Hello,

We build parcel lockers and sell them through regional dealers. City customers now ask for delivery by air, so we want a quadcopter drone that carries one parcel and sets it down on a locker's roof. We expect to sell 100 a year.

The parcel weighs up to 5 kg with its carton. The carton is our standard one, 310 x 210 x 150 mm. We can reinforce or alter it to suit you. The parcel must stay put at 3 g and if electrical power fails. On release it may fall no more than 100 mm, and the drone must then lift away and leave it standing.

Take-off mass with the parcel must not exceed 20 kg. We need 13 minutes of hover fully loaded, and thrust of at least twice the take-off weight for gusts. The roof pad allows feet within a 550 mm square and 2.1 m across the spinning rotor tips. Touchdown may reach 1 m/s on a hard roof.

It flies over streets. If propulsion fails it must come down slowly, and the operator must be able to stop all rotors even when the flight computer has hung. It has to find the pad by itself, send pictures over the mobile network and also answer a separate radio. It will meet light rain.

Dealers bring it in a van, in a space 1,100 x 600 mm and 650 mm high, and one person makes it ready. Locker attendants change batteries without tools. A dealer must be able to replace a failed motor with hand tools, without soldering, and must not be able to fit one that turns the wrong way.

Please send us your proposal.

Regards,
Product manager, parcel lockers

---

## What 20 kg and 3 g ask for

I size the structure for the full 20 kg, which is 196 N, or 49 N a rotor in hover. Twice the weight means 98 N a rotor; the chosen rotor gives 116 N, and that is the arms' load case. A 5 kg parcel at 3 g pulls 147 N, so the holder is sized for 150 N.

My mass budget is 12.7 kg for the aircraft and 17.7 kg at take-off.

## Rotors, arms and parcel: the main choices

| Question | Chosen | Alternative | Why it loses |
|---|---|---|---|
| Rotor | 610 mm (24 inch) | 457 mm (18 inch) | Hover power rises from 2.6 to 3.5 kW, leaving 10 minutes |
| Transport | Arms fold on hinges | Fixed arms | They spread about 975 mm even without blades; the van gives 600 |
| | | Arms taken off for each trip | Four power plugs open to dirt every time |
| Parcel grip | Two hooks under the lid | Clamps on the carton's sides | At friction 0.3 each side needs 150/(2 x 0.3) = 250 N on cardboard |
| Packs | Two in series, 44.4 V | In parallel, 22.2 V | Hover current doubles from 59 to 117 A |

Hover power: four discs of 305 mm radius cover 1.17 m². For 174 N the ideal power is 1.37 kW, or 2.6 kW at 53% overall efficiency. Two 16 Ah packs hold 710 Wh, and 80% of that lasts 13 minutes.

The motors stand 1,250 mm apart diagonally, so the tips span 1,860 mm and neighbouring discs clear each other by 272 mm.

The parachute and satellite antenna need the top. The batteries therefore lie across the belly and the parcel hangs below them.

## Motors

Torque follows thrust: 3 N m at 116 N gives 1.3 N m in a 20 kg hover, against 1.5 rated. At 150 rpm per volt, 3 N m takes 47 A; the motor allows 55 and the speed controller 80. Full thrust needs 6,000 rpm, or 40 V before losses, so tired packs will not reach it. All four at full thrust draw 170 A before losses and about 220 A with them, through a 200 A fuse, so that is for seconds only. That is 55 A an arm. The 200 A fuse alone would let a shorted harness or speed controller burn, so each arm's plus lead has its own 60 A fuse on the power board, which is also what its plug is rated for. The four are bolted to terminals 6 mm high, which keeps them under the leads that cross the board, and a dealer can change one without soldering.

## An arm that folds but doesn't rock

Thrust bends the fold by 116 N x 424 mm = 49 N m. A vertical 6 mm pin carries the hinge. Opposite it, an M6 swing bolt pulls the faces together. A spanner's 4 N m, on top of what the nut's nylon ring takes, gives 3.3 kN, and across 19 mm to the face's edge that holds 63 N m; the hinge pin's share comes on top. A sprung index pin is a second catch and also holds the folded arm.

The rear arms fold 54° to point aft, then the front arms fold 120° along the sides. Folded, with blades laid along the arms, the aircraft is about 980 x 540 mm and 553 mm high.

The root blocks sit between two 1.5 mm plates 38 mm apart, which take the bending as a couple of 1.3 kN. The arm tube is 30 x 1 mm. At the cone pin's holes it would see about 70 MPa if it carried the load alone. The holes' edges see up to three times that, and their fatigue life has to be worked out before release.

## Changing a motor

Halfway along each arm a cone joint is drawn up by an M38 x 1.5 hand sleeve, with a plug inside it. The outer arm comes off with motor and speed controller. Its key lies on top on anticlockwise arms and below on clockwise ones, so a unit of the wrong hand goes in only upside down, which shows at once.

## Holding the parcel without power

One servo turns a double crank, and two 85 mm links push the hooks shut. The crank rests on a stop 4° past dead centre. A hook carrying 75 N at 13 mm from its pivot loads its link with 70 N, which presses the crank harder onto the stop. To open, friction at the toes asks 2 x 0.3 x 25 N x 26 mm = 0.4 N m; the servo is rated at 0.7 and peaks at 2.

The hooks hang on posts threaded on two cross rods, which lead the load into the legs. A 3 mm spine joins the posts and takes 75 N x 43 mm, about 29 MPa at its waist.

## Standing over the carton

Four legs lean out 20° to a closed skid, whose cross rails tie the feet together. It measures 474 mm over its corners. The carton hangs 66 mm above the ground and passes the rails with 66 mm to spare.

## Pieces and processes

Twelve nylon shapes at 100 to 600 a year don't justify moulds, so they are printed.

| Pieces | Material | Process | What it asks of the shape |
|---|---|---|---|
| Deck plates, controller plate, spine | 6061-T6 | Laser | Flat |
| Beams, tail plate, trays | 5052-H32, 1.5 mm | Laser, brake | 1.5 mm bend radius |
| Battery doors | 5052-H32 | Laser | Flat |
| Root blocks, hinge leaves, motor mounts, leg sockets, hook posts | 6061-T6 | Milling | Rounded inside corners |
| Arm cones, couplers, sleeves | 6061-T6 | Turning | Round; cross holes from a jig |
| Arm, leg and skid tubes | 7075-T6 | Sawing, drilling | Plain tube |
| Holder and pod rods | 6061-T6 | Sawing, drilling | Plain tube |
| Corners, tees, clamps, brackets, liners, divider, pod, nose, guides, small covers | PA12 | Powder printing | 0.2 mm play in tube sockets, none in pinch collars |
| Hooks; links | 304; acetal | Laser | Flat |
| Top cover | ASA | Vacuum forming | 8° draft |
| Lens; seal | Acrylic; EPDM | Laser | Flat |
| Power and light boards | FR4 | Board making, varnishing | Flat; contacts kept bare |

Motors, folding propellers, speed controllers, packs, flight controller, radio, modem, computer, cameras, servo and parachute are bought.

## Leads that survive the fold

Each arm's harness runs through the root block in a flared nylon liner. A front fold draws at most 46 mm x 120° = 96 mm from a loop in the frame that gives 100. The coupler's cross bolt backs the plug, so folding can't pull it apart.

The landing camera with rangefinder sits low on a leg and the ball camera at the nose. The radio, the parachute's trigger and an arming button each close a contact. A gate on the power board then cuts the pulses to all four arms, whatever the flight controller does.

## Assembly and service

One gear side comes first, then the holder and pod on their rods, then the second side. The lower deck, arms and upper deck follow. The power board then goes in through a hatch under the parachute, and comes out the same way. Packs slide out sideways behind doors with thumb screws.

## Check against the brief

| Target | Verdict |
|---|---|
| 5 kg parcel, 3 g, no power | No power: met, held 4° past dead centre. 3 g: not shown yet; 147 N is within the 150 assumed, but only if both hooks share it equally. One hook's larger share under an off-centre parcel has to be worked out for hooks, rods and printed clamps; the carton's lid, which needs two slots and a plywood strip, and sideways jolts to be tested |
| Fall up to 100 mm, then lift away | Fall met: 66 mm; lifting away to be tested |
| Take-off up to 20 kg | To be tested: 17.7 kg budgeted, but a piece-by-piece estimate reaches 19.7 and the leads add about 0.3, so 20.0 with nothing to spare |
| 13 minutes loaded | Missed at the estimated 20.0 kg: about 11; 13 at 17.7 kg, to be tested |
| Thrust twice the weight | 2.4 times at 20 kg with fresh packs; to be tested on low ones |
| Feet in 550 mm, tips in 2.1 m | Met: 474 mm and 1.86 m |
| Touchdown at 1 m/s | To be tested: estimated elastic to 1.6 m/s, with no dampers |
| Slow descent | To be tested: parachute rated for 20 kg |
| Independent stop | Provided; to be tested |
| Finding the pad, pictures, two links | Equipment fitted; to be tested |
| Light rain | To be tested: the frame is open, so the boards are varnished |
| Van space | Met: 980 x 540 x 553 mm in 1,100 x 600 x 650 |
| Made ready by one person | To be tested: four arms to swing out and lock with a spanner |
| Packs without tools | Met: thumb screws, and plugs pulled by hand |
| Motor change | No soldering: met. Wrong hand: open, as such a unit can't sit upright but still goes in upside down; a second key, at a different angle for each hand, must bar that |

Mass is the main weakness. Carbon tubes and plates would be my first change if the scales read high. Before release the two packs must hold 710 x (20.0/17.7)^1.5 = 853 Wh at their present weight, for 13 minutes at 20.0 kg; such cells cost more, and their peak current, their fit in the bay and the hover time, which has nothing to spare, have to be checked. The skid ring is bonded, so a bent tube means a new ring. The model still has the 710 Wh packs. The battery tray's thin floor may sag under both packs at 3 g and has to be tested.

design.py (build123d, millimetres) builds the pieces and their assembly, and ends with product, the parts list, where each made piece names the folder of its shop programs. Its other words: bodies: what moves as one, the first standing still; joins: how the copies of a body hold; joints: a tree, each at 0 in the pose drawn; after: joints that move first; holds_by: the pair that keeps a setting, or hand, or load; stops: copies that meet at the end of a range; loops: pins that close a linkage; followers: pushed along until they touch; cables: drawn only; order: each copy with the way it comes from, and how far; show: about six seconds of the product at work; comes_out: pulls right out; carries: the load of its use; yearly: how many are made in a year; spec: the ratings, loads, sizes and flows of such a product; drives: what moves each axis; tools: tool points with their payload; balances: it walks, flies, swims or balances. Part 1 of 4:

FILE: design.py
"""Parcel delivery quadcopter. X points to the nose, Y to the aircraft's left, Z up from the skid."""
from functools import cache
from math import atan2, cos, degrees, hypot, pi, radians, sin, sqrt, tan

from build123d import *


# ---- Layout
ARM_Z = 412  # arm axes above the ground
ROOT_X, ROOT_Y = 192, 100  # middle of an arm's fold face
ARM_ANGLE = 54  # from the nose line
ARM_L = 424  # fold face to rotor axis
ROTOR_POSE = (92, 134, 39, 59)  # blades from the nose line: front right, front left, rear left, rear right
ROTOR_HAND = (1, -1, 1, -1)  # 1 turns anticlockwise, seen from above
FOLD_HAND = (1, -1, -1, 1)  # 1 folds clockwise; the left hinges are the right ones turned over
FRONT_FOLD, REAR_FOLD = 120, ARM_ANGLE  # the rear arms fold straight aft, then the front ones along the sides
FOLD = (FRONT_FOLD, FRONT_FOLD, REAR_FOLD, REAR_FOLD)

# ---- Holes and sheet
CLEAR = {3: 3.4, 4: 4.5, 6: 6.6}  # clearance holes
PITCH = {3: 0.5, 4: 0.7, 6: 1.0}
PILOT = {2.2: 1.75, 2.9: 2.3}  # for thread-forming screws in nylon
CLINCH_HOLE = 4.2
BOLT_HOLE = 4.2  # close clearance for an M4 bolt in shear
SHEET, BEND_R = 1.5, 1.5
LEAD_IN = 0.5
BOND = 0.1  # play of a bonded metal seat
PRINT_PLAY = 0.2
PLUG_GRIP = 0.04  # a power plug is this much tight in its socket
GEAR_PIN, CONE_PIN = 3, 4  # slotted spring pins, ISO 8752, and their drilled holes

# ---- Centre frame
DECK_GAP = 38  # between the plates
DECK_LOW, DECK_UP = ARM_Z - DECK_GAP / 2, ARM_Z + DECK_GAP / 2
BELLY_Z, ROOF_Z = DECK_LOW - SHEET, DECK_UP + SHEET
DECK_X, DECK_Y = 205, 100  # half length and half width
TONGUE_X, TONGUE_Y = 240, 24  # carries the camera
BEAM_L, BEAM_W, TAIL_L = 296, 20, 112
BEAM_SCREW_X, COVER_SCREW_X, TAIL_SCREW_X, TAIL_SCREW_Y = 92, 112, 194, 35
DRIVER_HOLE, KEY_HOLE, ACCESS_HOLE = 9, 5, 7  # let tools reach the screws inside the frame
HATCH, TAIL_HATCH, TAIL_HATCH_X = (128, 104), (42, 84), -93  # the power board and the radio come out here
GROMMET, WIDE_GROMMET, NOSE_GROMMET = (16, 12), (20, 15), (9, 6)  # hole and bore
FRONT_GROMMET, REAR_GROMMET, ROOF_GROMMET = (160, 16), (-128, 42), (82, -58)
NOSE_LEAD, CAMERA_LEAD, PLUG_HOLE = (170, -28), (204, 0), (14, 8)  # the oval hole passes a USB plug

# ---- Root block and hinge leaf: X along the arm from the fold face
BLOCK_L, BLOCK_W, CABLE_BORE = 32, 48, 28
BLOCK_HOLES = [(x, y) for x in (-7, -26) for y in (-18.5, 18.5)]
BLOCK_TAP, BLOCK_STEP = 12, 25
PIN_Y, PIN_D, PIN_L, KNUCKLE_R, BUSH_D, STOP_L = -46, 6, 55, 9, 8, 18
PIN_HOLE, DOWEL_SEAT = PIN_D + 0.04, PIN_D - 0.03
LOCK_X, LOCK_Y, LUG_H, BLOCK_LUG_L, LEAF_LUG_L = -9, 41, 18, 20, 10
LUG_RELIEF = 1  # the lugs stay apart, so that the whole pull of the nut shuts the fold face
EYE_D, EYE_W, EYE_L, EYE_SLOT, EYE_ROOM, FORK_END, SWING = 14, 7, 35, 7.2, 7.5, 9, 115  # DIN 444 M6 swing bolt and its fork
NUT_SEAT, NUT_SINK, BOLT_SLOT, LOCK_TURN, LOCK_OFF = 14.5, 2, 6.4, 1800, 6660  # the sunk seat keeps a tight nut from slipping out
LEAF_D, LEAF_L, EAR_GAP = 56, 24, 40.2
SPIGOT_D, SPIGOT_L, LEAF_BORE, LEAF_WEB = 51, 16, 44, 4
FOLD_GROMMET, GROMMET_X = (20, 12), LEAF_WEB - SHEET  # sunk in the fold face; it leads the harness
LINER_THROAT, LINER_WALL = 20, 1.2
CONE_SCREW_X, CONE_SCREW_ANGLES = 32, (45, 135, 225, 315)
CORNER_R = 5.5  # milled inside corners
CATCH_R, CATCH_ANGLE, CATCH_HOLE, CATCH_GAP = 13, 35, 4.1, 0.5  # the index plunger's place from the hinge pin, its holes, and its room under the block
CATCH_M, CATCH_PITCH, CATCH_THREAD, CATCH_PIN, CATCH_TRAVEL, CATCH_HEX, CATCH_KNOB = 8, 1, 15, 4, 4, (10, 5), (18, 17)  # index plunger M8 x 1
HARNESS_T, HARNESS_BEND, HARNESS_Z = 6, 18, 414  # three leads in a flat braided sleeve, 13 high
SLACK_X, SLACK_Y, SLACK_DIP = 88, 62, 38  # its loop in the frame gives 100 where a front fold draws 86, and 53 where a rear one draws 43

# ---- Arm
TUBE_D, TUBE_WALL = 30, 1
CONE_D, CONE_KNEE, CONE_NECK, CONE_END, NECK_D = 55, 62, 112, 122, 33
INNER_TUBE, OUTER_TUBE = (94, 186), (212, 391)  # from, to
CONE_PIN_X, CONE_PIN_L, CONE_BORE = 107, 35, 26  # the pin lies flush and sets the motor upright
SOCKET_FROM, SOCKET_TO, SOCKET_D = 156, 204, 34
PLUG_FROM, PLUG_TO, PLUG_D = 191, 272, 33
SLEEVE_FROM, SLEEVE_TO, SLEEVE_D = 185, 219, 42
COUPLER_M, COUPLER_PITCH, COUPLER_BORE = 38, 1.5, 22
SEAT_D, SEAT_TAPER = 31, 1 / 7  # the cone's mouth, and its loss of radius a millimetre
FLANGE_FROM, FLANGE_TO, FLANGE_D = 205, 208, 36
RING_FROM, RING_TO, RING_D, SKIRT_D = 187, 190, 35, 38.4  # O-ring groove and the sleeve's bore over it
KEY_X, KEY_D, KEY_SEAT, KEY_SLOT, KEY_END = 199, 3, 2.97, 3.1, 198
ARM_BOLTS = (166, 260, 376)
CONNECTOR_D, CONNECTOR_L = 19, (22, 26)  # the in-line pair in the coupler: the plug's and the socket's length
CONNECTOR_X = PLUG_FROM  # they meet at the coupler plug's nose; the cross bolt then backs the harness plug, so that a fold can't pull it out

# ---- Motor mount
MOUNT_FROM, MOUNT_BOX, MOUNT_TO, MOUNT_W, MOUNT_H = 364, 393, 478, 40, 19
POCKET_FROM, POCKET_TO, POCKET_W, POCKET_H, POCKET_R = 394, 468, 32, 12, 4.5
ESC_X, ESC_SIZE, ESC_GRID, ESC_FOOT = 431, (72, 31, 17), (52, 24), 3
MOTOR_PCD, MOTOR_SEAT, MOTOR_CBORE = 32, 16, 7.6  # four M4 on 32, as 62-series motors have
TIP_BOLT_X, BELLY_WALL, BELLY_LIP = 472.5, 2, 1.8
LIGHT_X, LIGHT_Z, LIGHT_SIZE, LIGHT_PITCH = 444, -12, (32, 16, 1.6), 24
LIGHT_R, LIGHT_HOLE, LAMP_LEAD, LAMP_PITCH = 2, 2.4, (-3, 5.5), 2.54
LENS_L, LENS_W, LENS_T = 16, 8, 2
DRAIN_X, DRAIN_D = 412, 5  # rain runs out of the belly cover before it reaches the light board

# ---- Motor and propeller
MOTOR_D, MOTOR_H, MOTOR_BASE = 74, 30, 5
STATOR_D, STATOR_H, STATOR_Z, TEETH, POLES = 62, 18, 7, 24, 28
POST_D, BEARING_Z = 27, (4, 19)  # two 6900 bearings, 10 x 22 x 6
PROP_PCD, PROP_PILOT = 18, 8
BLADE_PIVOT, ROOT_R, ROOT_T, ROOT_L, PIVOT_D, WASHER_T = 25, 11, 6, 16, 7, 0.5
HUB_L, HUB_W, HUB_T, HUB_PLATE_T, HUB_SINK = 72, 28, 5, 2, 9
HUB_BOSS_X, HUB_H = BLADE_PIVOT - ROOT_R - 0.3, HUB_T + ROOT_T + 2 * WASHER_T
PIVOT_H = HUB_H - HUB_T - 0.2  # short, so that the locknut sets the blade's friction
BLADE_FOLD, CAMBER = 91, 0.05  # 116 N and 3 N m at 6000 rpm
# From the pivot, leading edge ahead of the blade's line, chord, thickness, twist (8 inch pitch), rise of the leading edge
BLADE_ROWS = [(10, 9.5, 19, 4.4, 0, 0), (20, 10, 21, 4.6, 1, 0.2), (32, 12, 29, 4.6, 11, 3), (46, 15, 43, 4.5, 19, 6.5), (63, 17, 54, 4.4, 20.5, 8.5),
              (85, 17, 52, 4.2, 16.5, 8), (125, 15, 45, 3.8, 12, 6.5), (175, 12, 36, 3.2, 9, 5.5), (225, 9, 27, 2.5, 7.5, 5), (262, 6, 19, 1.9, 6.5, 4.5), (280, 2, 10, 1.3, 6, 4)]

# ---- Landing gear
SKID, SKID_D, SKID_WALL, SKID_Z = 228, 14, 1, 9  # half side, between tube centres
FITTING_D, CORNER_L, CORNER_STOP, CORNER_PIN = 18, 28, 8, 19
SKID_L = 2 * (SKID - CORNER_STOP)
TEE_L, TEE_H, TEE_D, TEE_BOLT, TEE_SEAT = 40, 42, 23, 31, 12.5
LEG_X, LEG_LEAN, LEG_D, LEG_WALL, LEG_L, LEG_HOLE = 135, 20, 18, 1, 384, 3.2
LEG_RUN = (BELLY_Z - SKID_Z) / cos(radians(LEG_LEAN))  # along a leg, from the belly to the skid
LEG_TOP_Y = SKID - LEG_RUN * sin(radians(LEG_LEAN))
SOCKET_W, SOCKET_L, SOCKET_FLOOR, SOCKET_EAR, LEG_SEAT = 24, 40, 14, 22, LEG_D + 0.1
SOCKET_HOLES, SOCKET_TAP = [(0, 0), (-7, -16), (7, -16)], 11
PINCH_AT, LOCATOR_AT = (33, -16), 28  # down the leg, and outward from it
SLIT, SAW_D, SAW_AT = 1.5, 63, (53, -21)
CLAMP_L, CLAMP_REACH, CLAMP_STOP, EAR_W = 24, 38, 13, 10
ROD_PIN, GEAR_PIN_L = 26, 16  # from the leg's axis
ROD_D, ROD_WALL, ROD_Z, POD_ROD_Z, ROD_L, POD_ROD_L = 10, 1.5, 235, 284, 265, 229
SENSOR_Z, SENSOR_D, SENSOR_H, SENSOR_REACH, SENSOR_PITCH = 62, 38, 20, 32, 20
SENSOR_LEAD, TIE_AT = 2.5, (140, 210, 270)  # ties hold the lead, so far down the leg

# ---- Parcel and holder
CARTON, CARTON_TOP, CARTON_WALL, CARTON_LID = (310, 210, 150), 216, 3, 6
TRAY_X, TRAY_Y, TRAY_H, TRAY_Z, TRAY_NOTCH = 158.5, 107.5, 22, 222, 5
TRAY_TOP = TRAY_Z + SHEET
GUIDE_L, GUIDE_H, GUIDE_WALL, GUIDE_PLAY, GUIDE_FLARE, GUIDE_HOLES = 34, 26, 2.5, 1.5, 9, [(-26, -10), (-10, -26)]
GUIDE_Z, LID_PAD, LID_PAD_GRID = CARTON_TOP + 1, (20, 20, 8), (270, 90)  # the seats leave room for a thick lid, and foam keeps a thin one on the hooks
GUIDE_SINK, GUIDE_FLUSH = 7.1, 0.2  # the screws' heads lie just below the face that the carton touches
HOOK_X, HOOK_Z, HOOK_T, HOOK_BUSH = 92, 236, 4, 7
LEVER, LEVER_ANGLE, TOE, TOE_RAMP, SHANK = 16, 30, 17, (4, 1.5), 10
CRANK_Z, CRANK_R, OVER_CENTRE, RELEASE = 250, 15, 4, 95
LINK_L, LINK_W, LINK_T, LINK_HOLE, LINK_WASHER = 85, 9, 5, 4.1, 0.5
POST_Y, POST_T, POST_H, POST_END, POST_SCREWS, POST_TAP = -3, 12, 20, 10, (13, 29), 9
POST_ROD, POST_BORE = (LEG_X - HOOK_X, ROD_Z - HOOK_Z), ROD_D + 0.2
SPINE_T, SPINE_WAIST, SPINE_SCREWS = 3, 15, [(9, 2), (27, 2)]
SERVO_Y, SERVO_EAR, SERVO_HORN = -16.5, 2.5, 18.5  # the ears' back, their thickness, and the horn's face from there
HORN_T, HORN_SINK = 4, 1
SERVO_HOLES = [(x, y) for x in (-34.85, 14.65) for y in (-5, 5)]  # standard servo, 49.5 x 10
SERVO_MID, BRACKET_WALL = -10.1, 7.5
BRACKET_SCREWS = [(-35, -10.3), (15, -10.3), (40, -2)]
SWITCH_PIVOT, SWITCH_PRESSED, SWITCH_TRAVEL = (-8.6, 7.6), 3.5, 9  # pressed midway between its switching point and its stop
SWITCH_PITCH, SWITCH_T, SWITCH_TIP = 9.5, 6.4, 8.75  # 20 x 10 microswitch; the pressed lever's height over its holes
SWITCH_SET, SWITCH_FACE = 1, 3  # each switch can be set so far up or down; its nuts slide behind this wall
LATCH_SWITCH = (40, 8.5, 236)
PARCEL_SWITCH = (-44, 20.4, CARTON_TOP + SWITCH_TIP)

# ---- Batteries and electrics
PACK, DIVIDER_T, BAY_H, BAY_L, BAY_FLANGE = (75, 190, 63), 10, 67, 194, 100
PAD_SIZE, PAD_FITTED, PAD_X = (50, 16, 3), 2, 40  # foam keeps the packs off the metal
STRIP_SIZE, STRIP_FLOOR_X, STRIP_ROOF_X, STRIP_SIDE_Z = (6, 186, 2.3), (14, 72), 46, (10, 57)  # slick runners for the packs
PACK_X, PACK_LEAD_Z, HANDLE = (PACK[0] + DIVIDER_T + 0.5) / 2, 338, (64, 28, 4)
BAY_X, BAY_Z = DIVIDER_T / 2 + PACK[0] + 0.5 + PAD_FITTED, BELLY_Z - BAY_H
DOOR_L, DOOR_H, DOOR_Z, DOOR_KEY, KNOB_D = 134, 48, 367, 16, 26
DIVIDER_SCREW_Y = 60
INLET_X, INLET_SIZE, INLET_PITCH, INLET_POLES, INLET_KEY = 116, (19, 40), 50, 20, 4  # QS10 panel socket
STANDOFF_H = 12  # the packs' series link passes under the board
PDB_SIZE, PDB_R, PDB_HOLE, PDB_Z = (120, 100, 2.0), 4, 3.2, BELLY_Z + STANDOFF_H
PDB_HOLES = [(x, y) for x in (-54, 54) for y in (-18, 18)]
STUD_X, STUD_D, STUD_H, STUD_HOLE = 50, 14, 10, 8.1  # M6 solder terminals
FUSE_PITCH, FUSE_TAB, PALM_T, BARREL_D, BARREL_END = 30, 0.8, 2, 6.8, 20.5  # MIDI fuse and 10 mm2 ring terminal
PDB_STUDS = [(STUD_X, 0), (-STUD_X, 0), (STUD_X - FUSE_PITCH, 0)]  # plus, minus, and plus behind the fuse
FUSE_POST_D, FUSE_POST_H = 12, 6  # low, so that the arms' fuses lie under the leads that cross the board
ARM_FUSES = [(x, y) for x in (-23, 23) for y in (-20, 20)]
ARM_POSTS = [(x + side * FUSE_PITCH / 2, y) for x, y in ARM_FUSES for side in (-1, 1)]
OUTLET_X, OUTLET_Y, OUTLET_POLES, OUTLET_PIN, OUTLET_HOLE = 48, 36, 7.2, 3, 3.3  # XT60 board socket
OUTLETS = [(OUTLET_X, -OUTLET_Y), (OUTLET_X, OUTLET_Y), (-OUTLET_X, OUTLET_Y), (-OUTLET_X, -OUTLET_Y)]
HEADERS = {"arm 1": (33, -44), "arm 2": (33, 44), "arm 3": (-33, 44), "arm 4": (-33, -44), "controller": (0, -44), "backup": (19.5, -44), "radio": (-19.5, -44), "button": (-30, -34),
           "parachute": (-15, -34), "servo": (-21.5, 44), "latch": (-12.5, 44), "parcel": (-5, 44), "camera": (4.5, 44), "computer": (17.5, 44)}  # one for each lead
RADIO_X, RADIO_PITCH, WHIP_AT, WHIP_L = -157, 52, (-150, -42), 92
SIDE_ANTENNA_X, SIDE_ANTENNA_H, BUTTON_D = -104, 76, 12
MAST_X, MAST_STEM, MAST_H, ANTENNA_D, ANTENNA_H = -150, 38, 80, 28, 40  # the compass lies in the mast's top
CHUTE_X, CHUTE_SIZE, CHUTE_FOOT = -24, (170, 100, 64), (184, 130, 3)  # the foot shuts both hatches
CHUTE_HOLES = [(x, y) for x in (-65, 0, 65) for y in (-59.5, 59.5)]
STRAP_W, STRAP_T, STRAP_H, BRIDLE_D = 10, 2, 12, 4  # an eye strap on each root block takes a leg of the parachute's bridle
PILOT_X, PILOT_PLATE, DAMPER_GRID, DAMPER_H, PILOT_GRID = 105, (68, 100), (56, 84), 10, (30, 80)
COVER_X, COVER_L, COVER_W, COVER_H, COVER_DRAFT, COVER_WALL = -13, 340, 144, 47, 8, 1.5
COVER_FLANGE, COVER_R, HEAD_HOLE = (270, 192), 24, 8
SEAL_T, SEAL_LAP, SEAL_GRIP = 1.5, 7, 0.3
NOSE_FROM, NOSE_TO, NOSE_W, NOSE_TOP, NOSE_WALL = 160, 218, 102, 456, 2
NOSE_SCREWS = [(x, y) for x in (165, 198) for y in (-46, 46)]
RECEIVER_X, RECEIVER_PITCH = 186, 26
CAMERA_X, CAMERA_Z, BALL_D, CAMERA_GRID = 218, 343, 57, 20
POD_TILT, POD_MID, POD_SIZE, POD_FLOOR, POD_WALL, POD_LUG_Y = 22, 3, (90, 104, 28), 9, 2, 46
POD_SCREWS = [(POD_MID + x, y) for x in (-40, 40) for y in (-47, 47)]
MODULE_X, MODULE_L, MODULE_PITCH, COMPUTER_Y, MODEM_Y = -5, 68, 60, 19, -26
PORT_Z, PORT_DEPTH, USB_PLUG, POWER_PLUG = 9, 6, (6.4, 12, 20), (7, 9, 14)  # the sockets look aft through the pod's wall
PORTS = {"modem": MODEM_Y + 4, "to modem": COMPUTER_Y - 16, "camera": COMPUTER_Y - 5, "power": COMPUTER_Y + 6, "sensor": COMPUTER_Y + 16}


# ---- Outlines that several pieces share
def outline(corners):
    """A polygon; a corner's third number rounds it."""
    with BuildSketch() as sketch:
        Polygon(*[c[:2] for c in corners], align=None)
        for x, y, r in (c for c in corners if len(c) == 3):
            fillet(sketch.vertices().sort_by_distance((x, y, 0))[0], r)
    return sketch.sketch


def grid(dx, dy, x=0, y=0):
    return [(x + i * dx / 2, y + j * dy / 2) for i in (-1, 1) for j in (-1, 1)]


def channel(width, legs):
    """A bent U: its back lies on the X axis and its legs rise."""
    a, b, outer = width / 2, width / 2 - SHEET, BEND_R + SHEET
    return outline([(-a, legs), (-a, 0, outer), (a, 0, outer), (a, legs), (b, legs), (b, SHEET, BEND_R), (-b, SHEET, BEND_R), (-b, legs)])


def keyed(play=0):
    """Section of a QS10 plug or socket; plus lies at the chamfered end."""
    with BuildSketch() as section:
        Rectangle(INLET_SIZE[0] + 2 * play, INLET_SIZE[1] + 2 * play)
        chamfer(section.vertices().group_by(Axis.Y)[0], INLET_KEY + 0.6 * play)
    return section.sketch


def down_leg(z):
    """How far down a leg this height lies."""
    return (BELLY_Z - z) / cos(radians(LEG_LEAN))


def on_leg(down, out):
    """Y and Z of a place so far down a leg and so far outward from its axis."""
    lean = radians(LEG_LEAN)
    return down * sin(lean) + out * cos(lean), out * sin(lean) - down * cos(lean)


ARMS = [Location((x * ROOT_X, y * ROOT_Y, ARM_Z), (0, 0, a)) for x, y, a in ((1, -1, -ARM_ANGLE), (1, 1, ARM_ANGLE), (-1, 1, 180 - ARM_ANGLE), (-1, -1, 180 + ARM_ANGLE))]
FOLDS = [arm * Rot(90 - 90 * hand, 0, 0) for arm, hand in zip(ARMS, FOLD_HAND)]
SIDES = [Rot(0, 0, 0), Rot(0, 0, 180)]  # left, right


def on_arm(k, *point):
    return tuple((ARMS[k] * Pos(*point)).position)


DECK_HOLES = [on_arm(k, *p)[:2] for k in range(4) for p in BLOCK_HOLES]
LEG_HOLES = [(s * (x + u), s * (LEG_TOP_Y + v)) for s in (1, -1) for x in (LEG_X, -LEG_X) for u, v in SOCKET_HOLES]
BAY_HOLES = grid(2 * BEAM_SCREW_X, 2 * LEG_TOP_Y)
ROOF_HOLES = [(x, y) for y in (LEG_TOP_Y, -LEG_TOP_Y) for x in (-BEAM_SCREW_X, 0, BEAM_SCREW_X)]
COVER_HOLES = grid(2 * COVER_SCREW_X, 2 * LEG_TOP_Y)
TAIL_HOLES = [(-TAIL_SCREW_X, y) for y in (-TAIL_SCREW_Y, TAIL_SCREW_Y)]
INLET_HOLES = grid(2 * INLET_X, INLET_PITCH)
RADIO_HOLES = [(RADIO_X, y * RADIO_PITCH / 2) for y in (-1, 1)]
CAMERA_HOLES = grid(CAMERA_GRID, CAMERA_GRID, CAMERA_X)
CHUTE_SCREWS = [(CHUTE_X + x, y) for x, y in CHUTE_HOLES]
RECEIVER_HOLES = [(RECEIVER_X, y * RECEIVER_PITCH / 2) for y in (-1, 1)]
INLETS = [side * Pos(INLET_X, 0) for side in SIDES]  # the rear one is turned round, so that the link joins minus to plus
GUIDE_CORNERS = [Location((x * (CARTON[0] / 2 + GUIDE_PLAY), y * (CARTON[1] / 2 + GUIDE_PLAY), GUIDE_Z), (0, 0, a)) for x, y, a in ((1, 1, 0), (-1, 1, 90), (-1, -1, 180), (1, -1, 270))]
GUIDE_SCREWS = [tuple((c * Pos(*p)).position)[:2] for c in GUIDE_CORNERS for p in GUIDE_HOLES]
POST_HOLES = [(s * (HOOK_X + x), POST_Y - POST_T / 2) for s in (1, -1) for x in POST_SCREWS]
MOTOR_HOLES = grid(MOTOR_PCD / sqrt(2), MOTOR_PCD / sqrt(2))
PROP_HOLES = grid(PROP_PCD / sqrt(2), PROP_PCD / sqrt(2))
ESC_HOLES = grid(*ESC_GRID, ESC_X)


def deck_outline(tongue):
    """A rectangle whose corners follow the root blocks."""
    half, angle = BLOCK_W / 2, radians(ARM_ANGLE)
    side, end = on_arm(1, -0.5, half)[:2], on_arm(1, -0.5, -half)[:2]
    corner = [(DECK_X, end[1] - (end[0] - DECK_X) * tan(angle), 5), (*end, 3), (*side, 3), (side[0] - (side[1] - DECK_Y) / tan(angle), DECK_Y, 5)]
    left = [(TONGUE_X, TONGUE_Y, 18), (DECK_X, TONGUE_Y, 6)] * tongue + corner + [(-x, y, r) for x, y, r in corner[::-1]]
    return outline(left + [(x, -y, r) for x, y, r in left[::-1]])


# ---- Centre frame
@cache
def make_lower_plate():
    with BuildPart() as plate:
        extrude(deck_outline(True), amount=SHEET, dir=(0, 0, 1))
        with BuildSketch():
            with Locations(DECK_HOLES + LEG_HOLES):
                Circle(CLEAR[4] / 2)
            with Locations(BAY_HOLES + TAIL_HOLES + INLET_HOLES + RADIO_HOLES + CAMERA_HOLES):
                Circle(CLEAR[3] / 2)
            with Locations(PDB_HOLES):
                Circle(CLINCH_HOLE / 2)
            with Locations(FRONT_GROMMET):
                Circle(WIDE_GROMMET[0] / 2)
            with Locations(REAR_GROMMET):
                Circle(GROMMET[0] / 2)
            with Locations(CAMERA_LEAD):
                SlotOverall(*PLUG_HOLE)
            with Locations(WHIP_AT):
                Circle(CLEAR[6] / 2)
            with Locations(NOSE_SCREWS + RECEIVER_HOLES):
                Circle(ACCESS_HOLE / 2)
            with Locations(INLETS):
                add(keyed(0.4))  # each socket goes in one way only
            with Locations((RADIO_X, 0)):
                RectangleRounded(26, 36, 5)  # cools the radio
            with GridLocations(44, 84, 2, 2):
                RectangleRounded(36, 56, 8)  # lightening over the batteries
        extrude(amount=SHEET, mode=Mode.SUBTRACT)
    return plate.part


@cache
def make_upper_plate():
    with BuildPart() as plate:
        extrude(deck_outline(False), amount=SHEET, dir=(0, 0, 1))
        with BuildSketch():
            with Locations(DECK_HOLES):
                Circle(CLEAR[4] / 2)
            with Locations(CHUTE_SCREWS):
                Circle(CLINCH_HOLE / 2)
            with Locations(LEG_HOLES):
                Circle(KEY_HOLE / 2)
            with Locations(ROOF_HOLES + COVER_HOLES + TAIL_HOLES + NOSE_SCREWS + RECEIVER_HOLES + grid(*DAMPER_GRID, PILOT_X)):
                Circle(CLEAR[3] / 2)
            with Locations(ROOF_GROMMET):
                Circle(GROMMET[0] / 2)
            with Locations(NOSE_LEAD):
                Circle(NOSE_GROMMET[0] / 2)
            with Locations((MAST_X, 0)):
                Circle(5.2)
            RectangleRounded(*HATCH, 6)
            with Locations((TAIL_HATCH_X, 0)):
                RectangleRounded(*TAIL_HATCH, 6)
            with Locations((PILOT_X, 0)):
                RectangleRounded(40, 64, 8)  # air to the flight controller
        extrude(amount=SHEET, mode=Mode.SUBTRACT)
    return plate.part


@cache
def make_side_beam():
    """The back's outer face lies on Z = 0; +Y is up on the aircraft."""
    with BuildPart() as beam:
        extrude(Plane.YZ * channel(DECK_GAP, BEAM_W), amount=BEAM_L / 2, both=True)
        for top, clinch, leg in ((1, (-COVER_SCREW_X, -BEAM_SCREW_X, 0, BEAM_SCREW_X, COVER_SCREW_X), DRIVER_HOLE), (-1, (-BEAM_SCREW_X, BEAM_SCREW_X), CLEAR[4])):
            with BuildSketch(Plane.XZ):
                with Locations([(x, DECK_Y - LEG_TOP_Y) for x in clinch]):
                    Circle(CLINCH_HOLE / 2)
                with Locations([(x, DECK_Y - LEG_TOP_Y) for x in (-LEG_X, LEG_X)]):
                    Circle(leg / 2)
            extrude(amount=-top * DECK_GAP, mode=Mode.SUBTRACT)
        with Locations((SIDE_ANTENNA_X, 0)):
            Hole(CLEAR[6] / 2)
    return beam.part


@cache
def make_tail_plate():
    with BuildPart() as tail:
        extrude(Plane.YZ * channel(DECK_GAP, BEAM_W), amount=TAIL_L / 2, both=True)
        with BuildSketch(Plane.XZ):
            with Locations([(x, DECK_X - TAIL_SCREW_X) for x in (-TAIL_SCREW_Y, TAIL_SCREW_Y)]):
                Circle(CLINCH_HOLE / 2)
        extrude(amount=DECK_GAP, both=True, mode=Mode.SUBTRACT)
        Hole(BUTTON_D / 2 + 0.15)  # arming button
    return tail.part


def on_knuckle(x, y, fold):
    """Where a place of the leaf, measured from the hinge pin, lies at this fold."""
    turn = radians(fold)
    return x * cos(turn) + y * sin(turn), PIN_Y + y * cos(turn) - x * sin(turn)


def catch_place(fold=0):
    return on_knuckle(CATCH_R, 0, fold - CATCH_ANGLE)


def root_block_plan(fold):
    """The leaf sweeps round the knuckle and lies against its nose."""
    half, side = BLOCK_W / 2, -PIN_Y - LEAF_D / 2
    shoulder = [(0, PIN_Y + 12, CORNER_R), (12.5, PIN_Y + 12)] + [(20, PIN_Y + 3, 15)] * (fold > 90)
    nose = [on_knuckle(6, side, fold), (*on_knuckle(STOP_L, side, fold), 2), (*on_knuckle(STOP_L, side - 10, fold), 4), (-KNUCKLE_R, PIN_Y - 10, 8)]
    lock = [(-BLOCK_LUG_L, half, CORNER_R), (-BLOCK_LUG_L, LOCK_Y + LUG_H / 2, 2), (-LUG_RELIEF, LOCK_Y + LUG_H / 2, 1), (0, half)]
    return outline([*shoulder, *nose, (-KNUCKLE_R, -half, CORNER_R), (-BLOCK_L, -half, 4), (-BLOCK_L, half, 4), *lock][::-1])


def open_slot(width, end):
    """For the swing bolt, seen along the arm: it ends so far inside the bolt's line and opens to +Y."""
    with BuildSketch() as slot:
        with Locations((LOCK_Y - end + LUG_H, 0)):
            SlotOverall(2 * LUG_H, width)
    return slot.sketch


def root_block(fold):
    """Fixed half of the arm's fold. Its nose stops the folded arm, and the index plunger has a hole for each end."""
    with BuildPart() as block:
        extrude(Plane.XY.offset(-DECK_GAP / 2) * root_block_plan(fold), amount=DECK_GAP, dir=(0, 0, 1))
        for z, turn in ((1, 0), (-1, 180)):
            with Locations((0, BLOCK_STEP + LOCK_Y / 2, z * (DECK_GAP + LUG_H) / 2)):
                Box(2 * BLOCK_L, LOCK_Y, DECK_GAP, mode=Mode.SUBTRACT)
            with Locations([Location((x, y, z * DECK_GAP / 2), (turn, 0, 0)) for x, y in BLOCK_HOLES]):
                Hole(2, BLOCK_TAP)
            with Locations(Location((0, PIN_Y, z * DECK_GAP / 2), (turn, 0, 0))):
                CounterSinkHole(BUSH_D / 2, BUSH_D / 2 + LEAD_IN, DECK_GAP / 2, 90)
            with Locations([Location((*catch_place(at), z * DECK_GAP / 2), (turn, 0, 0)) for at in (0, fold)]):
                CounterSinkHole(CATCH_HOLE / 2, CATCH_HOLE / 2 + LEAD_IN, DECK_GAP / 2, 90)
        with Locations(BLOCK_HOLES):
            Hole((4 - PITCH[4]) / 2)
        with Locations(Plane.YZ):
            CounterSinkHole(CABLE_BORE / 2, CABLE_BORE / 2 + LEAD_IN, BLOCK_L, 90)
        extrude(Plane.YZ * open_slot(EYE_SLOT, FORK_END), amount=EYE_ROOM - LOCK_X, dir=(-1, 0, 0), mode=Mode.SUBTRACT)  # its floor stops the open bolt
        with Locations((LOCK_X, LOCK_Y)):
            Hole(DOWEL_SEAT / 2)
    return block.part


@cache
def make_root_block():
    return root_block(FRONT_FOLD)


@cache
def make_rear_root_block():
    return root_block(REAR_FOLD)


@cache
def make_block_liner():
    """Lines the block's bore and flares at both ends, so that the harness slides on nylon only."""
    seat, throat, front, back = (CABLE_BORE - PRINT_PLAY) / 2, LINER_THROAT / 2, -LEAD_IN, -BLOCK_L - LINER_WALL
    inside = [(front, seat - LINER_WALL, 0.6), (-7, throat, 8), (7 - BLOCK_L, throat, 8), (back, seat - 0.5, 1)]
    outside = [(back, seat + 1.5), (-BLOCK_L, seat + 1.5), (-BLOCK_L, seat), (4 - BLOCK_L, seat), (8 - BLOCK_L, throat + LINER_WALL), (-8, throat + LINER_WALL), (-4, seat), (front, seat)]
    with BuildPart() as liner:
        revolve(outline(inside + outside), Axis.X)
    return liner.part


def leaf_front(lug):
    """The leaf seen along the arm: a disc, two ears and the lock's lug."""
    r, reach = LEAF_D / 2, KNUCKLE_R - PIN_Y
    with BuildSketch() as front:
        Circle(r)
        with Locations([(-reach / 2, z * (r + EAR_GAP / 2) / 2) for z in (-1, 1)]):
            Rectangle(reach, r - EAR_GAP / 2)
        fillet([v for v in front.vertices() if -r < v.X < -1 and abs(abs(v.Y) - EAR_GAP / 2) < 0.01], CORNER_R)
        if lug:
            with Locations((LOCK_Y - 10, 0)):
                SlotCenterToCenter(20, LUG_H)
            fillet([v for v in front.vertices() if 0 < v.X < r and abs(abs(v.Y) - LUG_H / 2) < 0.01], CORNER_R)
    return front.sketch


def leaf_plan():
    """The leaf seen from above: its ears taper to the pin."""
    heel, edge = PIN_Y + 12, PIN_Y - KNUCKLE_R
    return outline([(0, LOCK_Y + LUG_H), (0, PIN_Y + KNUCKLE_R + 6, 6.5), (-KNUCKLE_R, PIN_Y + KNUCKLE_R - 3, 8), (-KNUCKLE_R, edge, 8),
                    (KNUCKLE_R, edge, 8), (LEAF_L, heel), (LEAF_L, LOCK_Y + LUG_H)])


def cone_screws(d):
    return [Rot(a, 0, 0) * Pos(CONE_SCREW_X, 0, d / 2) for a in CONE_SCREW_ANGLES]


@cache
def make_hinge_leaf():
    with BuildPart() as leaf:
        extrude(Plane.YZ.offset(-KNUCKLE_R) * leaf_front(False), amount=KNUCKLE_R + LEAF_L, dir=(1, 0, 0))
        extrude(Plane.YZ * leaf_front(True), amount=LEAF_LUG_L, dir=(1, 0, 0))
        extrude(leaf_plan(), amount=LEAF_D, both=True, mode=Mode.INTERSECT)
        with BuildSketch(Plane.YZ.offset(LEAF_L)):
            Circle(SPIGOT_D / 2)
        extrude(amount=SPIGOT_L)
        chamfer(leaf.edges().group_by(Axis.X)[-1], LEAD_IN)
        with Locations(Plane.YZ.offset(LEAF_L + SPIGOT_L)):
            Hole(LEAF_BORE / 2, LEAF_L + SPIGOT_L - LEAF_WEB)
        with Locations(Plane.ZY):
            CounterBoreHole(FOLD_GROMMET[0] / 2, CABLE_BORE / 2, GROMMET_X, LEAF_L)
        chamfer(leaf.edges().filter_by(GeomType.CIRCLE).filter_by(lambda edge: abs(edge.radius - CABLE_BORE / 2) < 0.01).sort_by(Axis.X)[0], LEAD_IN)
        extrude(Plane.YZ * open_slot(BOLT_SLOT, BOLT_SLOT / 2), amount=LEAF_LUG_L, dir=(1, 0, 0), mode=Mode.SUBTRACT)
        with Locations(Plane.YZ.offset(LEAF_LUG_L) * Pos(LOCK_Y, 0)):
            Hole(NUT_SEAT / 2, NUT_SINK)
        with Locations((0, PIN_Y)):
            Hole(PIN_HOLE / 2)
        with Locations(catch_place()):
            Hole(CATCH_M / 2)  # in both ears, as the leaf serves either hand
        with Locations(cone_screws(SPIGOT_D)):
            Hole(1.5, 6)
    return leaf.part


# ---- Arm. Turned profiles are lists of (X along the arm, radius)
def seat_r(x):
    return SEAT_D / 2 - (SOCKET_TO - x) * SEAT_TAPER


TUBE_SEAT = (TUBE_D + BOND) / 2
INNER_HOLES, OUTER_HOLES = [(CONE_PIN_X, CONE_PIN), (ARM_BOLTS[0], BOLT_HOLE)], [(x, BOLT_HOLE) for x in ARM_BOLTS[1:]]
CONE_OUTSIDE = [(LEAF_L, CONE_D / 2), (CONE_KNEE, CONE_D / 2, 60), (CONE_NECK, NECK_D / 2, 40), (CONE_END - LEAD_IN, NECK_D / 2), (CONE_END, NECK_D / 2 - LEAD_IN)]
CONE_MOUTH = [(LEAF_L, (SPIGOT_D + BOND) / 2 + LEAD_IN), (LEAF_L + LEAD_IN, (SPIGOT_D + BOND) / 2), (CONE_KNEE - 3, (SPIGOT_D + BOND) / 2),
              (INNER_TUBE[0] - 2, 18.5), (INNER_TUBE[0] - 2, CONE_BORE / 2), (INNER_TUBE[0], CONE_BORE / 2)]
CONE_SEAT = [(CONE_END, TUBE_SEAT + LEAD_IN), (CONE_END - LEAD_IN, TUBE_SEAT), (INNER_TUBE[0], TUBE_SEAT)]
SOCKET_OUTSIDE = [(SOCKET_FROM, SOCKET_D / 2 - LEAD_IN), (SOCKET_FROM + LEAD_IN, SOCKET_D / 2), (SLEEVE_FROM - 2, SOCKET_D / 2), (SLEEVE_FROM, COUPLER_M / 2),
                  (RING_FROM, COUPLER_M / 2), (RING_FROM, RING_D / 2), (RING_TO, RING_D / 2), (RING_TO, COUPLER_M / 2), (SOCKET_TO - 1, COUPLER_M / 2), (SOCKET_TO, COUPLER_M / 2 - 1)]
SOCKET_CONE = [(SOCKET_TO, SEAT_D / 2), (RING_TO, seat_r(RING_TO)), (RING_TO, COUPLER_BORE / 2), (INNER_TUBE[1], COUPLER_BORE / 2)]
SOCKET_SEAT = [(SOCKET_FROM, TUBE_SEAT + LEAD_IN), (SOCKET_FROM + LEAD_IN, TUBE_SEAT), (INNER_TUBE[1], TUBE_SEAT)]
PLUG_NOSE = [(PLUG_FROM, seat_r(PLUG_FROM) - LEAD_IN), (PLUG_FROM + LEAD_IN, seat_r(PLUG_FROM + LEAD_IN)), (FLANGE_FROM, seat_r(FLANGE_FROM)), (FLANGE_FROM, FLANGE_D / 2)]
PLUG_OUTSIDE = [(PLUG_TO, PLUG_D / 2 - LEAD_IN), (PLUG_TO - LEAD_IN, PLUG_D / 2), (FLANGE_TO, PLUG_D / 2), (FLANGE_TO, FLANGE_D / 2)]
PLUG_SEAT = [(PLUG_TO, TUBE_SEAT + LEAD_IN), (PLUG_TO - LEAD_IN, TUBE_SEAT), (OUTER_TUBE[0], TUBE_SEAT), (OUTER_TUBE[0], COUPLER_BORE / 2), (PLUG_FROM, COUPLER_BORE / 2)]
SLEEVE_OUTSIDE = [(SLEEVE_FROM, SLEEVE_D / 2 - LEAD_IN), (SLEEVE_FROM + LEAD_IN, SLEEVE_D / 2), (SLEEVE_TO - 2, SLEEVE_D / 2), (SLEEVE_TO, SLEEVE_D / 2 - 2)]
SLEEVE_INSIDE = [(SLEEVE_FROM, SKIRT_D / 2 + LEAD_IN), (SLEEVE_FROM + 1.5, SKIRT_D / 2), (RING_TO + 1, SKIRT_D / 2), (RING_TO + 1, COUPLER_M / 2), (SOCKET_TO, COUPLER_M / 2),
                 (SOCKET_TO, SKIRT_D / 2), (FLANGE_TO, SKIRT_D / 2), (FLANGE_TO, PLUG_D / 2 + 0.15), (SLEEVE_TO, PLUG_D / 2 + 0.15)]


@cache
def make_arm_cone():
    with BuildPart() as cone:
        revolve(outline(CONE_OUTSIDE + CONE_SEAT + CONE_MOUTH[::-1]), Axis.X)
        with Locations(cone_screws(CONE_D)):
            Hole(CLEAR[3] / 2, 4)
        with Locations((CONE_PIN_X, 0)):
            Hole(CONE_PIN / 2)
    return cone.part


def arm_tube(span, holes):
    with BuildPart() as tube:
        with BuildSketch(Plane.YZ.offset(span[0])):
            Circle(TUBE_D / 2)
            Circle(TUBE_D / 2 - TUBE_WALL, mode=Mode.SUBTRACT)
        extrude(amount=span[1] - span[0])
        for x, d in holes:
            with Locations((x, 0)):
                Hole(d / 2)
    return tube.part


@cache
def make_inner_tube():
    return arm_tube(INNER_TUBE, INNER_HOLES)


@cache
def make_outer_tube():
    return arm_tube(OUTER_TUBE, OUTER_HOLES)


@cache
def make_coupler_socket():
    with BuildPart() as socket:
        revolve(outline(SOCKET_OUTSIDE + SOCKET_CONE + SOCKET_SEAT[::-1]), Axis.X)
        with Locations((ARM_BOLTS[0], 0)):
            Hole(BOLT_HOLE / 2)
        with BuildSketch():
            with Locations((SOCKET_TO, 0)):
                SlotCenterToCenter(2 * (SOCKET_TO - KEY_END), KEY_SLOT)  # keeps the motor upright
        extrude(amount=COUPLER_M, mode=Mode.SUBTRACT)
    return socket.part


@cache
def make_coupler_plug():
    with BuildPart() as plug:
        revolve(outline(PLUG_NOSE + PLUG_OUTSIDE[::-1] + PLUG_SEAT), Axis.X)
        with Locations((ARM_BOLTS[1], 0)):
            Hole(BOLT_HOLE / 2)
        with Locations((KEY_X, 0, FLANGE_D / 2)):
            Hole(KEY_SEAT / 2, FLANGE_D / 2)
    return plug.part


@cache
def make_lock_sleeve():
    with BuildPart() as sleeve:
        revolve(outline(SLEEVE_OUTSIDE + SLEEVE_INSIDE[::-1]), Axis.X)
    return sleeve.part


def mount_section():
    """Round, with a flat for the motor and one for the nuts."""
    with BuildSketch() as section:
        Circle(MOUNT_W / 2)
        Rectangle(MOUNT_W, 2 * MOUNT_H, mode=Mode.INTERSECT)
    return section.sketch


def mount_pocket():
    with BuildSketch() as pocket:
        with Locations(((POCKET_FROM + POCKET_TO) / 2, 0)):
            RectangleRounded(POCKET_TO - POCKET_FROM, POCKET_W, POCKET_R)
    return pocket.sketch


def mount_plan():
    half = MOUNT_W / 2
    return outline([(MOUNT_BOX, -half), (MOUNT_TO, -half, 4), (MOUNT_TO, half, 4), (MOUNT_BOX, half)])


@cache
def make_motor_mount():
    with BuildPart() as mount:
        extrude(Plane.YZ.offset(MOUNT_FROM) * mount_section(), amount=MOUNT_BOX - MOUNT_FROM)
        extrude(mount_plan(), amount=MOUNT_H)
        extrude(mount_pocket(), amount=POCKET_H, mode=Mode.SUBTRACT)
        with Locations(Plane.ZY.offset(-MOUNT_FROM)):
            CounterSinkHole(TUBE_SEAT, TUBE_SEAT + LEAD_IN, OUTER_TUBE[1] - MOUNT_FROM, 90)
            Hole(COUPLER_BORE / 2, POCKET_FROM + 3 - MOUNT_FROM)
        with Locations((ARM_BOLTS[2], 0), (TIP_BOLT_X, 0)):
            Hole(BOLT_HOLE / 2)
        with Locations(ESC_HOLES):
            Hole(1.5)
        with Locations(Rot(180, 0, 0)):
            with Locations([(ARM_L + x, y) for x, y in MOTOR_HOLES]):
                CounterBoreHole(CLEAR[4] / 2, MOTOR_CBORE / 2, MOTOR_SEAT, MOUNT_H)
    return mount.part


@cache
def make_belly_cover():
    """Closes the speed controller's pocket and carries the signal light. Its lip hooks into the mount's cable way, and the tip bolt holds it there."""
    start, floor, under = MOUNT_BOX + PRINT_PLAY, -MOUNT_H, POCKET_H - ESC_SIZE[2] - 1
    posts = [(LIGHT_X + x * LIGHT_PITCH / 2, 0) for x in (-1, 1)]
    with BuildPart() as cover:
        extrude(Plane.YZ.offset(start) * mount_section(), amount=MOUNT_TO - start)
        extrude(mount_plan(), amount=-MOUNT_H, mode=Mode.INTERSECT)
        with BuildPart(mode=Mode.SUBTRACT):
            with BuildSketch(Plane.YZ.offset(MOUNT_BOX)):
                Circle(MOUNT_W / 2 - BELLY_WALL)
                Rectangle(MOUNT_W, 2 * (MOUNT_H - 3), mode=Mode.INTERSECT)
            extrude(amount=MOUNT_TO - MOUNT_BOX - BELLY_WALL - 1)
            with Locations((start, 0, under)):
                Box(2 * BELLY_WALL, MOUNT_W, MOUNT_H, align=(Align.CENTER, Align.CENTER, Align.MAX), mode=Mode.SUBTRACT)
            with Locations((TIP_BOLT_X + 2, 0)):
                Box(13, 9, MOUNT_W, mode=Mode.SUBTRACT)
            with Locations([(x, y, floor) for x, y in posts]):
                Cylinder(3, 2 * (LIGHT_Z - floor), mode=Mode.SUBTRACT)
        with BuildSketch(Plane.YZ.offset(start)):
            Circle((COUPLER_BORE - PRINT_PLAY) / 2)
            with Locations((0, under - MOUNT_H / 2)):
                Rectangle(14, MOUNT_H, mode=Mode.INTERSECT)
        extrude(amount=-BELLY_LIP)
        with Locations((TIP_BOLT_X, 0)):
            Hole(BOLT_HOLE / 2)
        with Locations([(x, y, LIGHT_Z) for x, y in posts]):
            Hole(PILOT[2.2] / 2, 5.8)
        with Locations((DRAIN_X, 0)):
            Hole(DRAIN_D / 2)
        for length, width, depth in ((LENS_L + PRINT_PLAY, LENS_W + PRINT_PLAY, LENS_T), (LENS_L - 2, LENS_W - 2, 4)):
            with BuildSketch(Plane.XY.offset(floor)):
                with Locations((LIGHT_X, 0)):
                    SlotOverall(length, width)
            extrude(amount=depth, mode=Mode.SUBTRACT)
        with BuildSketch(Plane.YZ.offset(TIP_BOLT_X)):
            with Locations((-9.2, -2), (9.2, -2)):
                RectangleRounded(8.4, 12, 2)  # the motor's leads come out here
        extrude(amount=MOUNT_TO - TIP_BOLT_X, mode=Mode.SUBTRACT)
    return cover.part


@cache
def make_lens():
    with BuildPart() as lens:
        with BuildSketch():
            SlotOverall(LENS_L, LENS_W)
        extrude(amount=LENS_T)
    return lens.part


@cache
def make_light_board():
    with BuildPart() as board:
        with BuildSketch():
            RectangleRounded(*LIGHT_SIZE[:2], LIGHT_R)
            with GridLocations(LIGHT_PITCH, 0, 2, 1):
                Circle(LIGHT_HOLE / 2, mode=Mode.SUBTRACT)
        extrude(amount=LIGHT_SIZE[2])
    return board.part


# ---- Propeller, bought complete and balanced
def hub_plan():
    half = [(HUB_L / 2, 9.5, 9), (HUB_BOSS_X, HUB_W / 2), (-HUB_BOSS_X, HUB_W / 2), (-HUB_L / 2, 9.5, 9)]
    return outline(half + [(-c[0], -c[1], *c[2:]) for c in half])


@cache
def make_hub():
    with BuildPart() as hub:
        extrude(hub_plan(), amount=HUB_T)
        Box(2 * HUB_BOSS_X, HUB_W, HUB_H, align=(Align.CENTER, Align.CENTER, Align.MIN))  # its ends stop the folded blades
        with Locations(PROP_HOLES):
            Hole(CLEAR[3] / 2)
        with Locations(Rot(180, 0, 0)):
            CounterSinkHole(PROP_PILOT / 2, PROP_PILOT / 2 + LEAD_IN, HUB_H, 90)
            with GridLocations(2 * BLADE_PIVOT, 0, 2, 1):
                CounterSinkHole(BOLT_HOLE / 2, HUB_SINK / 2, HUB_T, 90)
    return hub.part


@cache
def make_hub_plate():
    with BuildPart() as plate:
        extrude(hub_plan(), amount=HUB_PLATE_T)
        with Locations(PROP_HOLES):
            Hole(CLEAR[3] / 2)
        with GridLocations(2 * BLADE_PIVOT, 0, 2, 1):
            Hole(BOLT_HOLE / 2)
        Hole(PROP_PILOT / 2)
    return plate.part


def blade_point(row, along, above, hand):
    """A point of a blade's section: along runs from 0 at the leading edge to 1 at the trailing edge."""
    x, lead, chord, _, twist, rise = row
    c, s = cos(radians(twist)), sin(radians(twist))
    return Vector(x, hand * (lead - along * chord * c - above * s), rise - along * chord * s + above * c)


def blade_section(row, hand, count=28):
    """A cambered aerofoil with a blunt trailing edge; the camber fades out toward the root."""
    points, camber = [], min((row[0] - BLADE_ROWS[0][0]) / 50, 1) * CAMBER * row[2]
    for turn in (pi / 2 + 2 * pi * k / count for k in range(count)):
        along = (1 - cos(turn)) / 2
        body = (row[3] - 1.1) * 1.3 * sqrt(along) * (1 - along)
        edge = 0.55 * abs(sin(turn)) ** 0.3
        side = 1 if sin(turn) > 0 else -1
        points.append(blade_point(row, along, side * (body + edge) + 4 * camber * along * (1 - along), hand))
    return Face(Wire([Edge.make_spline(points, periodic=True, parameters=list(range(count + 1)))]))


def blade(hand):
    with BuildPart() as part:
        loft([blade_section(row, hand) for row in BLADE_ROWS])
        with BuildSketch() as root:
            Circle(ROOT_R)
            Rectangle(ROOT_L, 2 * ROOT_R, align=(Align.MIN, Align.CENTER))
        extrude(root.sketch, amount=ROOT_T / 2, both=True, taper=1)
        Hole((PIVOT_D + PRINT_PLAY) / 2)
    return part.part


@cache
def make_blade_ccw():
    return blade(1)


@cache
def make_blade_cw():
    return blade(-1)


# ---- Landing gear. Spring pins in jig-drilled holes place every fitting; the holes lie on the tubes' neutral axes
SKID_PINS, RAIL_PINS = (SKID - CORNER_PIN, LEG_X), (SKID - CORNER_PIN,)  # from a tube's middle, to each side
CROSS_ROD_PINS, POD_ROD_PINS = ((LEG_TOP_Y + on_leg(down_leg(z), 0)[0] - ROD_PIN,) for z in (ROD_Z, POD_ROD_Z))
LEG_PINS = [Location((LEG_D / 2, 0, -down_leg(z)), (0, 90, 0)) for z in (ROD_Z, POD_ROD_Z)]
ROD_PIN_PLACE = Rot(-LEG_LEAN, 0, 0) * Location((GEAR_PIN_L / 2, -ROD_PIN, 0), (0, 90, 0))  # on a leg clamp


def cross_holes(pins, d):
    return [Location((d / 2, 0, side * z), (0, 90, 0)) for z in pins for side in (-1, 1)]

def gear_tube(d, wall, length, pins):
    with BuildPart() as tube:
        with BuildSketch():
            Circle(d / 2)
            Circle(d / 2 - wall, mode=Mode.SUBTRACT)
        extrude(amount=length / 2, both=True)
        with Locations(cross_holes(pins, d)):
            Hole(GEAR_PIN / 2)
    return tube.part


@cache
def make_skid_tube():
    return gear_tube(SKID_D, SKID_WALL, SKID_L, SKID_PINS)


@cache
def make_cross_rail():
    return gear_tube(SKID_D, SKID_WALL, SKID_L, RAIL_PINS)


@cache
def make_cross_rod():
    return gear_tube(ROD_D, ROD_WALL, ROD_L, CROSS_ROD_PINS)


@cache
def make_pod_rod():
    return gear_tube(ROD_D, ROD_WALL, POD_ROD_L, POD_ROD_PINS)


@cache
def make_leg():
    """Z runs up the leg; its origin lies on the belly."""
    with BuildPart() as leg:
        with BuildSketch(Plane.XY.offset(-SOCKET_FLOOR)):
            Circle(LEG_D / 2)
            Circle(LEG_D / 2 - LEG_WALL, mode=Mode.SUBTRACT)
        extrude(amount=-LEG_L)
        with Locations(Location((0, LEG_D / 2, -LOCATOR_AT), (-90, 0, 0))):
            Hole(LEG_HOLE / 2, LEG_D / 2)
        with Locations(Location((0, 0, TEE_BOLT - LEG_RUN), (0, 90, 0))):
            Hole(LEG_HOLE / 2)
        with Locations(LEG_PINS):
            Hole(GEAR_PIN / 2)
    return leg.part


def leg_socket_side():
    half = SOCKET_W / 2
    return outline([(half / cos(radians(LEG_LEAN)), 0), (-SOCKET_EAR, 0), (-SOCKET_EAR, -13, 2), (*on_leg(16, -15), CORNER_R), (*on_leg(26, -SOCKET_EAR), 3),
                    (*on_leg(SOCKET_L, -SOCKET_EAR), 3), (*on_leg(SOCKET_L, half), 1)])


@cache
def make_leg_socket():
    lean = Rot(LEG_LEAN, 0, 0)
    with BuildPart() as socket:
        extrude(Plane.YZ * leg_socket_side(), amount=SOCKET_W / 2, both=True)
        with Locations(lean * Location((0, 0, -SOCKET_L), (180, 0, 0))):
            CounterSinkHole(LEG_SEAT / 2, LEG_SEAT / 2 + LEAD_IN, SOCKET_L - SOCKET_FLOOR, 90)
        with Locations(lean * Location((0, SOCKET_W / 2, -LOCATOR_AT), (-90, 0, 0))):
            Hole(1.5, SOCKET_W / 2)
        with Locations(SOCKET_HOLES):
            Hole(2, SOCKET_TAP)
        with Locations(Location((SOCKET_W / 2, *on_leg(*PINCH_AT)), (0, 90, 0))):
            CounterBoreHole(2, CLEAR[4] / 2, SOCKET_W / 2, SOCKET_W)
        with BuildSketch(Plane.YZ):
            with Locations(on_leg(*SAW_AT)):
                Circle(SAW_D / 2)
        extrude(amount=SLIT / 2, both=True, mode=Mode.SUBTRACT)
    return socket.part


@cache
def make_skid_tee():
    floor, bore, rail = LEG_RUN - SOCKET_FLOOR - LEG_L, (LEG_D + PRINT_PLAY) / 2, (SKID_D + PRINT_PLAY) / 2
    with BuildPart() as tee:
        Cylinder(FITTING_D / 2, TEE_L, rotation=(0, 90, 0))
        chamfer(tee.edges().filter_by(GeomType.CIRCLE), LEAD_IN)
        revolve(Plane.XZ * outline([(0, 0), (FITTING_D / 2 - 1, 0), (TEE_D / 2, floor, 6), (TEE_D / 2, TEE_H, 1), (0, TEE_H)]), Axis.Z)
        with Locations(Location((0, 0, TEE_BOLT), (0, 90, 0))):
            Cylinder(4, 2 * TEE_SEAT)
            Hole(CLEAR[3] / 2)
        with Locations((0, 0, TEE_H)):
            CounterSinkHole(bore, bore + LEAD_IN, TEE_H - floor, 90)
        with Locations(Plane.YZ.offset(TEE_L / 2), Plane.ZY.offset(TEE_L / 2)):
            CounterSinkHole(rail, rail + LEAD_IN, TEE_L, 90)
        with Locations(Rot(-LEG_LEAN, 0, 0)):
            Cylinder(GEAR_PIN / 2, FITTING_D + 4, mode=Mode.SUBTRACT)
    return tee.part


@cache
def make_skid_corner():
    """A mitred elbow whose sockets open to +X and +Y."""
    bore, mitre = (SKID_D + PRINT_PLAY) / 2, Plane(origin=(0, 0, 0), z_dir=(1, -1, 0))
    with BuildPart() as corner:
        with BuildSketch(Plane.YZ.offset(CORNER_L)):
            Circle(FITTING_D / 2)
        extrude(amount=-CORNER_L - FITTING_D)
        chamfer(corner.edges().group_by(Axis.X)[-1], LEAD_IN)
        with Locations(Plane.YZ.offset(CORNER_L)):
            CounterSinkHole(bore, bore + LEAD_IN, CORNER_L - CORNER_STOP, 90)
        with Locations((CORNER_PIN, 0)):
            Hole(GEAR_PIN / 2)
        split(bisect_by=mitre)
        mirror(about=mitre)
    return corner.part


def pinch_collar(d, length):
    """A slit collar along Z for a tube of diameter d, with ears at +Y for an M3 screw."""
    with BuildPart() as collar:
        Cylinder(d / 2 + 3, length)
        with BuildSketch(Plane.YZ):
            with Locations((d / 2 + 4, 0)):
                SlotCenterToCenter(6, 9)
        extrude(amount=EAR_W / 2, both=True)
        with Locations((0, d, 0)):
            Box(SLIT, 2 * d, length, mode=Mode.SUBTRACT)
        with Locations(Location((0, d / 2 + 7, 0), (0, 90, 0))):
            Hole(CLEAR[3] / 2)
    return collar.part


def collar_bore(d, length):
    r, z = d / 2, length / 2
    return Plane.XZ * outline([(0, -z - 9), (r + LEAD_IN, -z - 9), (r + LEAD_IN, -z), (r, LEAD_IN - z), (r, z - LEAD_IN), (r + LEAD_IN, z), (r + LEAD_IN, z + 9), (0, z + 9)])


@cache
def make_leg_clamp():
    """Z runs up the leg; the level socket takes a cross rod."""
    bore = (ROD_D + PRINT_PLAY) / 2
    with BuildPart() as clamp:
        add(pinch_collar(LEG_D, CLAMP_L))
        with Locations(Rot(90 - LEG_LEAN, 0, 0) * Pos(0, 0, CLAMP_REACH)):
            Cylinder(ROD_D / 2 + 2.5, CLAMP_REACH, align=(Align.CENTER, Align.CENTER, Align.MAX))
            CounterSinkHole(bore, bore + LEAD_IN, CLAMP_REACH - CLAMP_STOP, 90)
        revolve(collar_bore(LEG_D, CLAMP_L), Axis.Z, mode=Mode.SUBTRACT)
        with Locations([Rot(0, 90, 0), ROD_PIN_PLACE]):
            Hole(GEAR_PIN / 2)
    return clamp.part


@cache
def make_sensor_bracket():
    """Z runs up the leg; the level shelf carries the landing sensor."""
    shelf = Plane(Rot(-LEG_LEAN, 0, 0))
    with BuildPart() as bracket:
        add(pinch_collar(LEG_D, CLAMP_L))
        with BuildSketch(shelf):
            with Locations((0, -SENSOR_REACH / 2)):
                Rectangle(16, SENSOR_REACH)
            with Locations((0, -SENSOR_REACH)):
                Circle(SENSOR_D / 2 - 2)
                SlotOverall(*PLUG_HOLE, rotation=90, mode=Mode.SUBTRACT)
                with GridLocations(SENSOR_PITCH, 0, 2, 1):
                    Circle(CLEAR[3] / 2, mode=Mode.SUBTRACT)
        extrude(amount=4)
        revolve(collar_bore(LEG_D, CLAMP_L), Axis.Z, mode=Mode.SUBTRACT)
    return bracket.part


# ---- Parcel holder
@cache
def make_holder_tray():
    with BuildPart() as tray:
        extrude(Plane.YZ * channel(2 * TRAY_Y, TRAY_H), amount=TRAY_X - TRAY_NOTCH, both=True)
        extrude(Plane.XZ * channel(2 * TRAY_X, TRAY_H), amount=TRAY_Y - TRAY_NOTCH, both=True)
        with BuildSketch(Plane.XZ):
            with Locations([(x, ROD_Z - TRAY_Z) for x in (-LEG_X, LEG_X)]):
                Circle(ROD_D / 2 + 0.2)
        extrude(amount=TRAY_Y, both=True, mode=Mode.SUBTRACT)
        with BuildSketch():
            with Locations(GUIDE_SCREWS + POST_HOLES + BRACKET_SCREWS):
                Circle(CLEAR[3] / 2)
            with GridLocations(120, 126, 2, 2):
                RectangleRounded(108, 58, 10)
            with GridLocations(2 * (HOOK_X + 12), 0, 2, 1):
                SlotOverall(52, HOOK_T + 2)
            with Locations((PARCEL_SWITCH[0], PARCEL_SWITCH[1] - 6)):
                RectangleRounded(26, 20, 2)
        extrude(amount=SHEET, mode=Mode.SUBTRACT)
    return tray.part


@cache
def make_box_guide():
    """The carton's corner lies at the origin; the skirt flares to lead it in."""
    seat, knee = TRAY_Z - GUIDE_Z, -8
    skirt = outline([(0, seat), (0, knee), (GUIDE_FLARE, -GUIDE_H), (GUIDE_FLARE + 1.2, 0.6 - GUIDE_H), (GUIDE_WALL, knee), (GUIDE_WALL, seat)])
    mitre = Plane(origin=(0, 0, 0), z_dir=(1, -1, 0))
    with BuildPart() as guide:
        extrude(Plane.XZ.offset(GUIDE_L) * skirt, amount=GUIDE_L + GUIDE_FLARE + GUIDE_WALL, dir=(0, 1, 0))
        extrude(outline([(0, 0), (-18, -18), (-18, -GUIDE_L, 4), (0, -GUIDE_L)]), amount=seat, dir=(0, 0, 1))
        split(bisect_by=mitre)
        mirror(about=mitre)
        with Locations([Location((x, y, 0), (180, 0, 0)) for x, y in GUIDE_HOLES]):
            CounterSinkHole(CLEAR[3] / 2, GUIDE_SINK / 2, seat, 90)
    return guide.part


LEVER_PIN = (LEVER * sin(radians(LEVER_ANGLE)), LEVER * cos(radians(LEVER_ANGLE)))


@cache
def make_hook():
    """Pivot at the origin, toe at -X. The long toe swings under a lid that is held 5 low, and lifts it home."""
    drop = HOOK_Z - CARTON_TOP + CARTON_LID
    with BuildPart() as hook:
        with BuildSketch() as shape:
            add(outline([(1, 0), (1, -drop, 1), (TOE_RAMP[0] - TOE, -drop, 6), (-TOE, -drop - TOE_RAMP[1], 0.8), (-TOE, -drop - 4, 1), (0, -drop - 8, 6), (SHANK, -drop - 8, 7), (SHANK, 0)]))
            Circle(SHANK)
            with Locations(Rot(0, 0, 90 - LEVER_ANGLE) * Pos(LEVER / 2, 0)):
                SlotCenterToCenter(LEVER, 10)
        extrude(amount=HOOK_T)
        Hole(HOOK_BUSH / 2)
        with Locations(LEVER_PIN):
            Hole(1.5)
    return hook.part
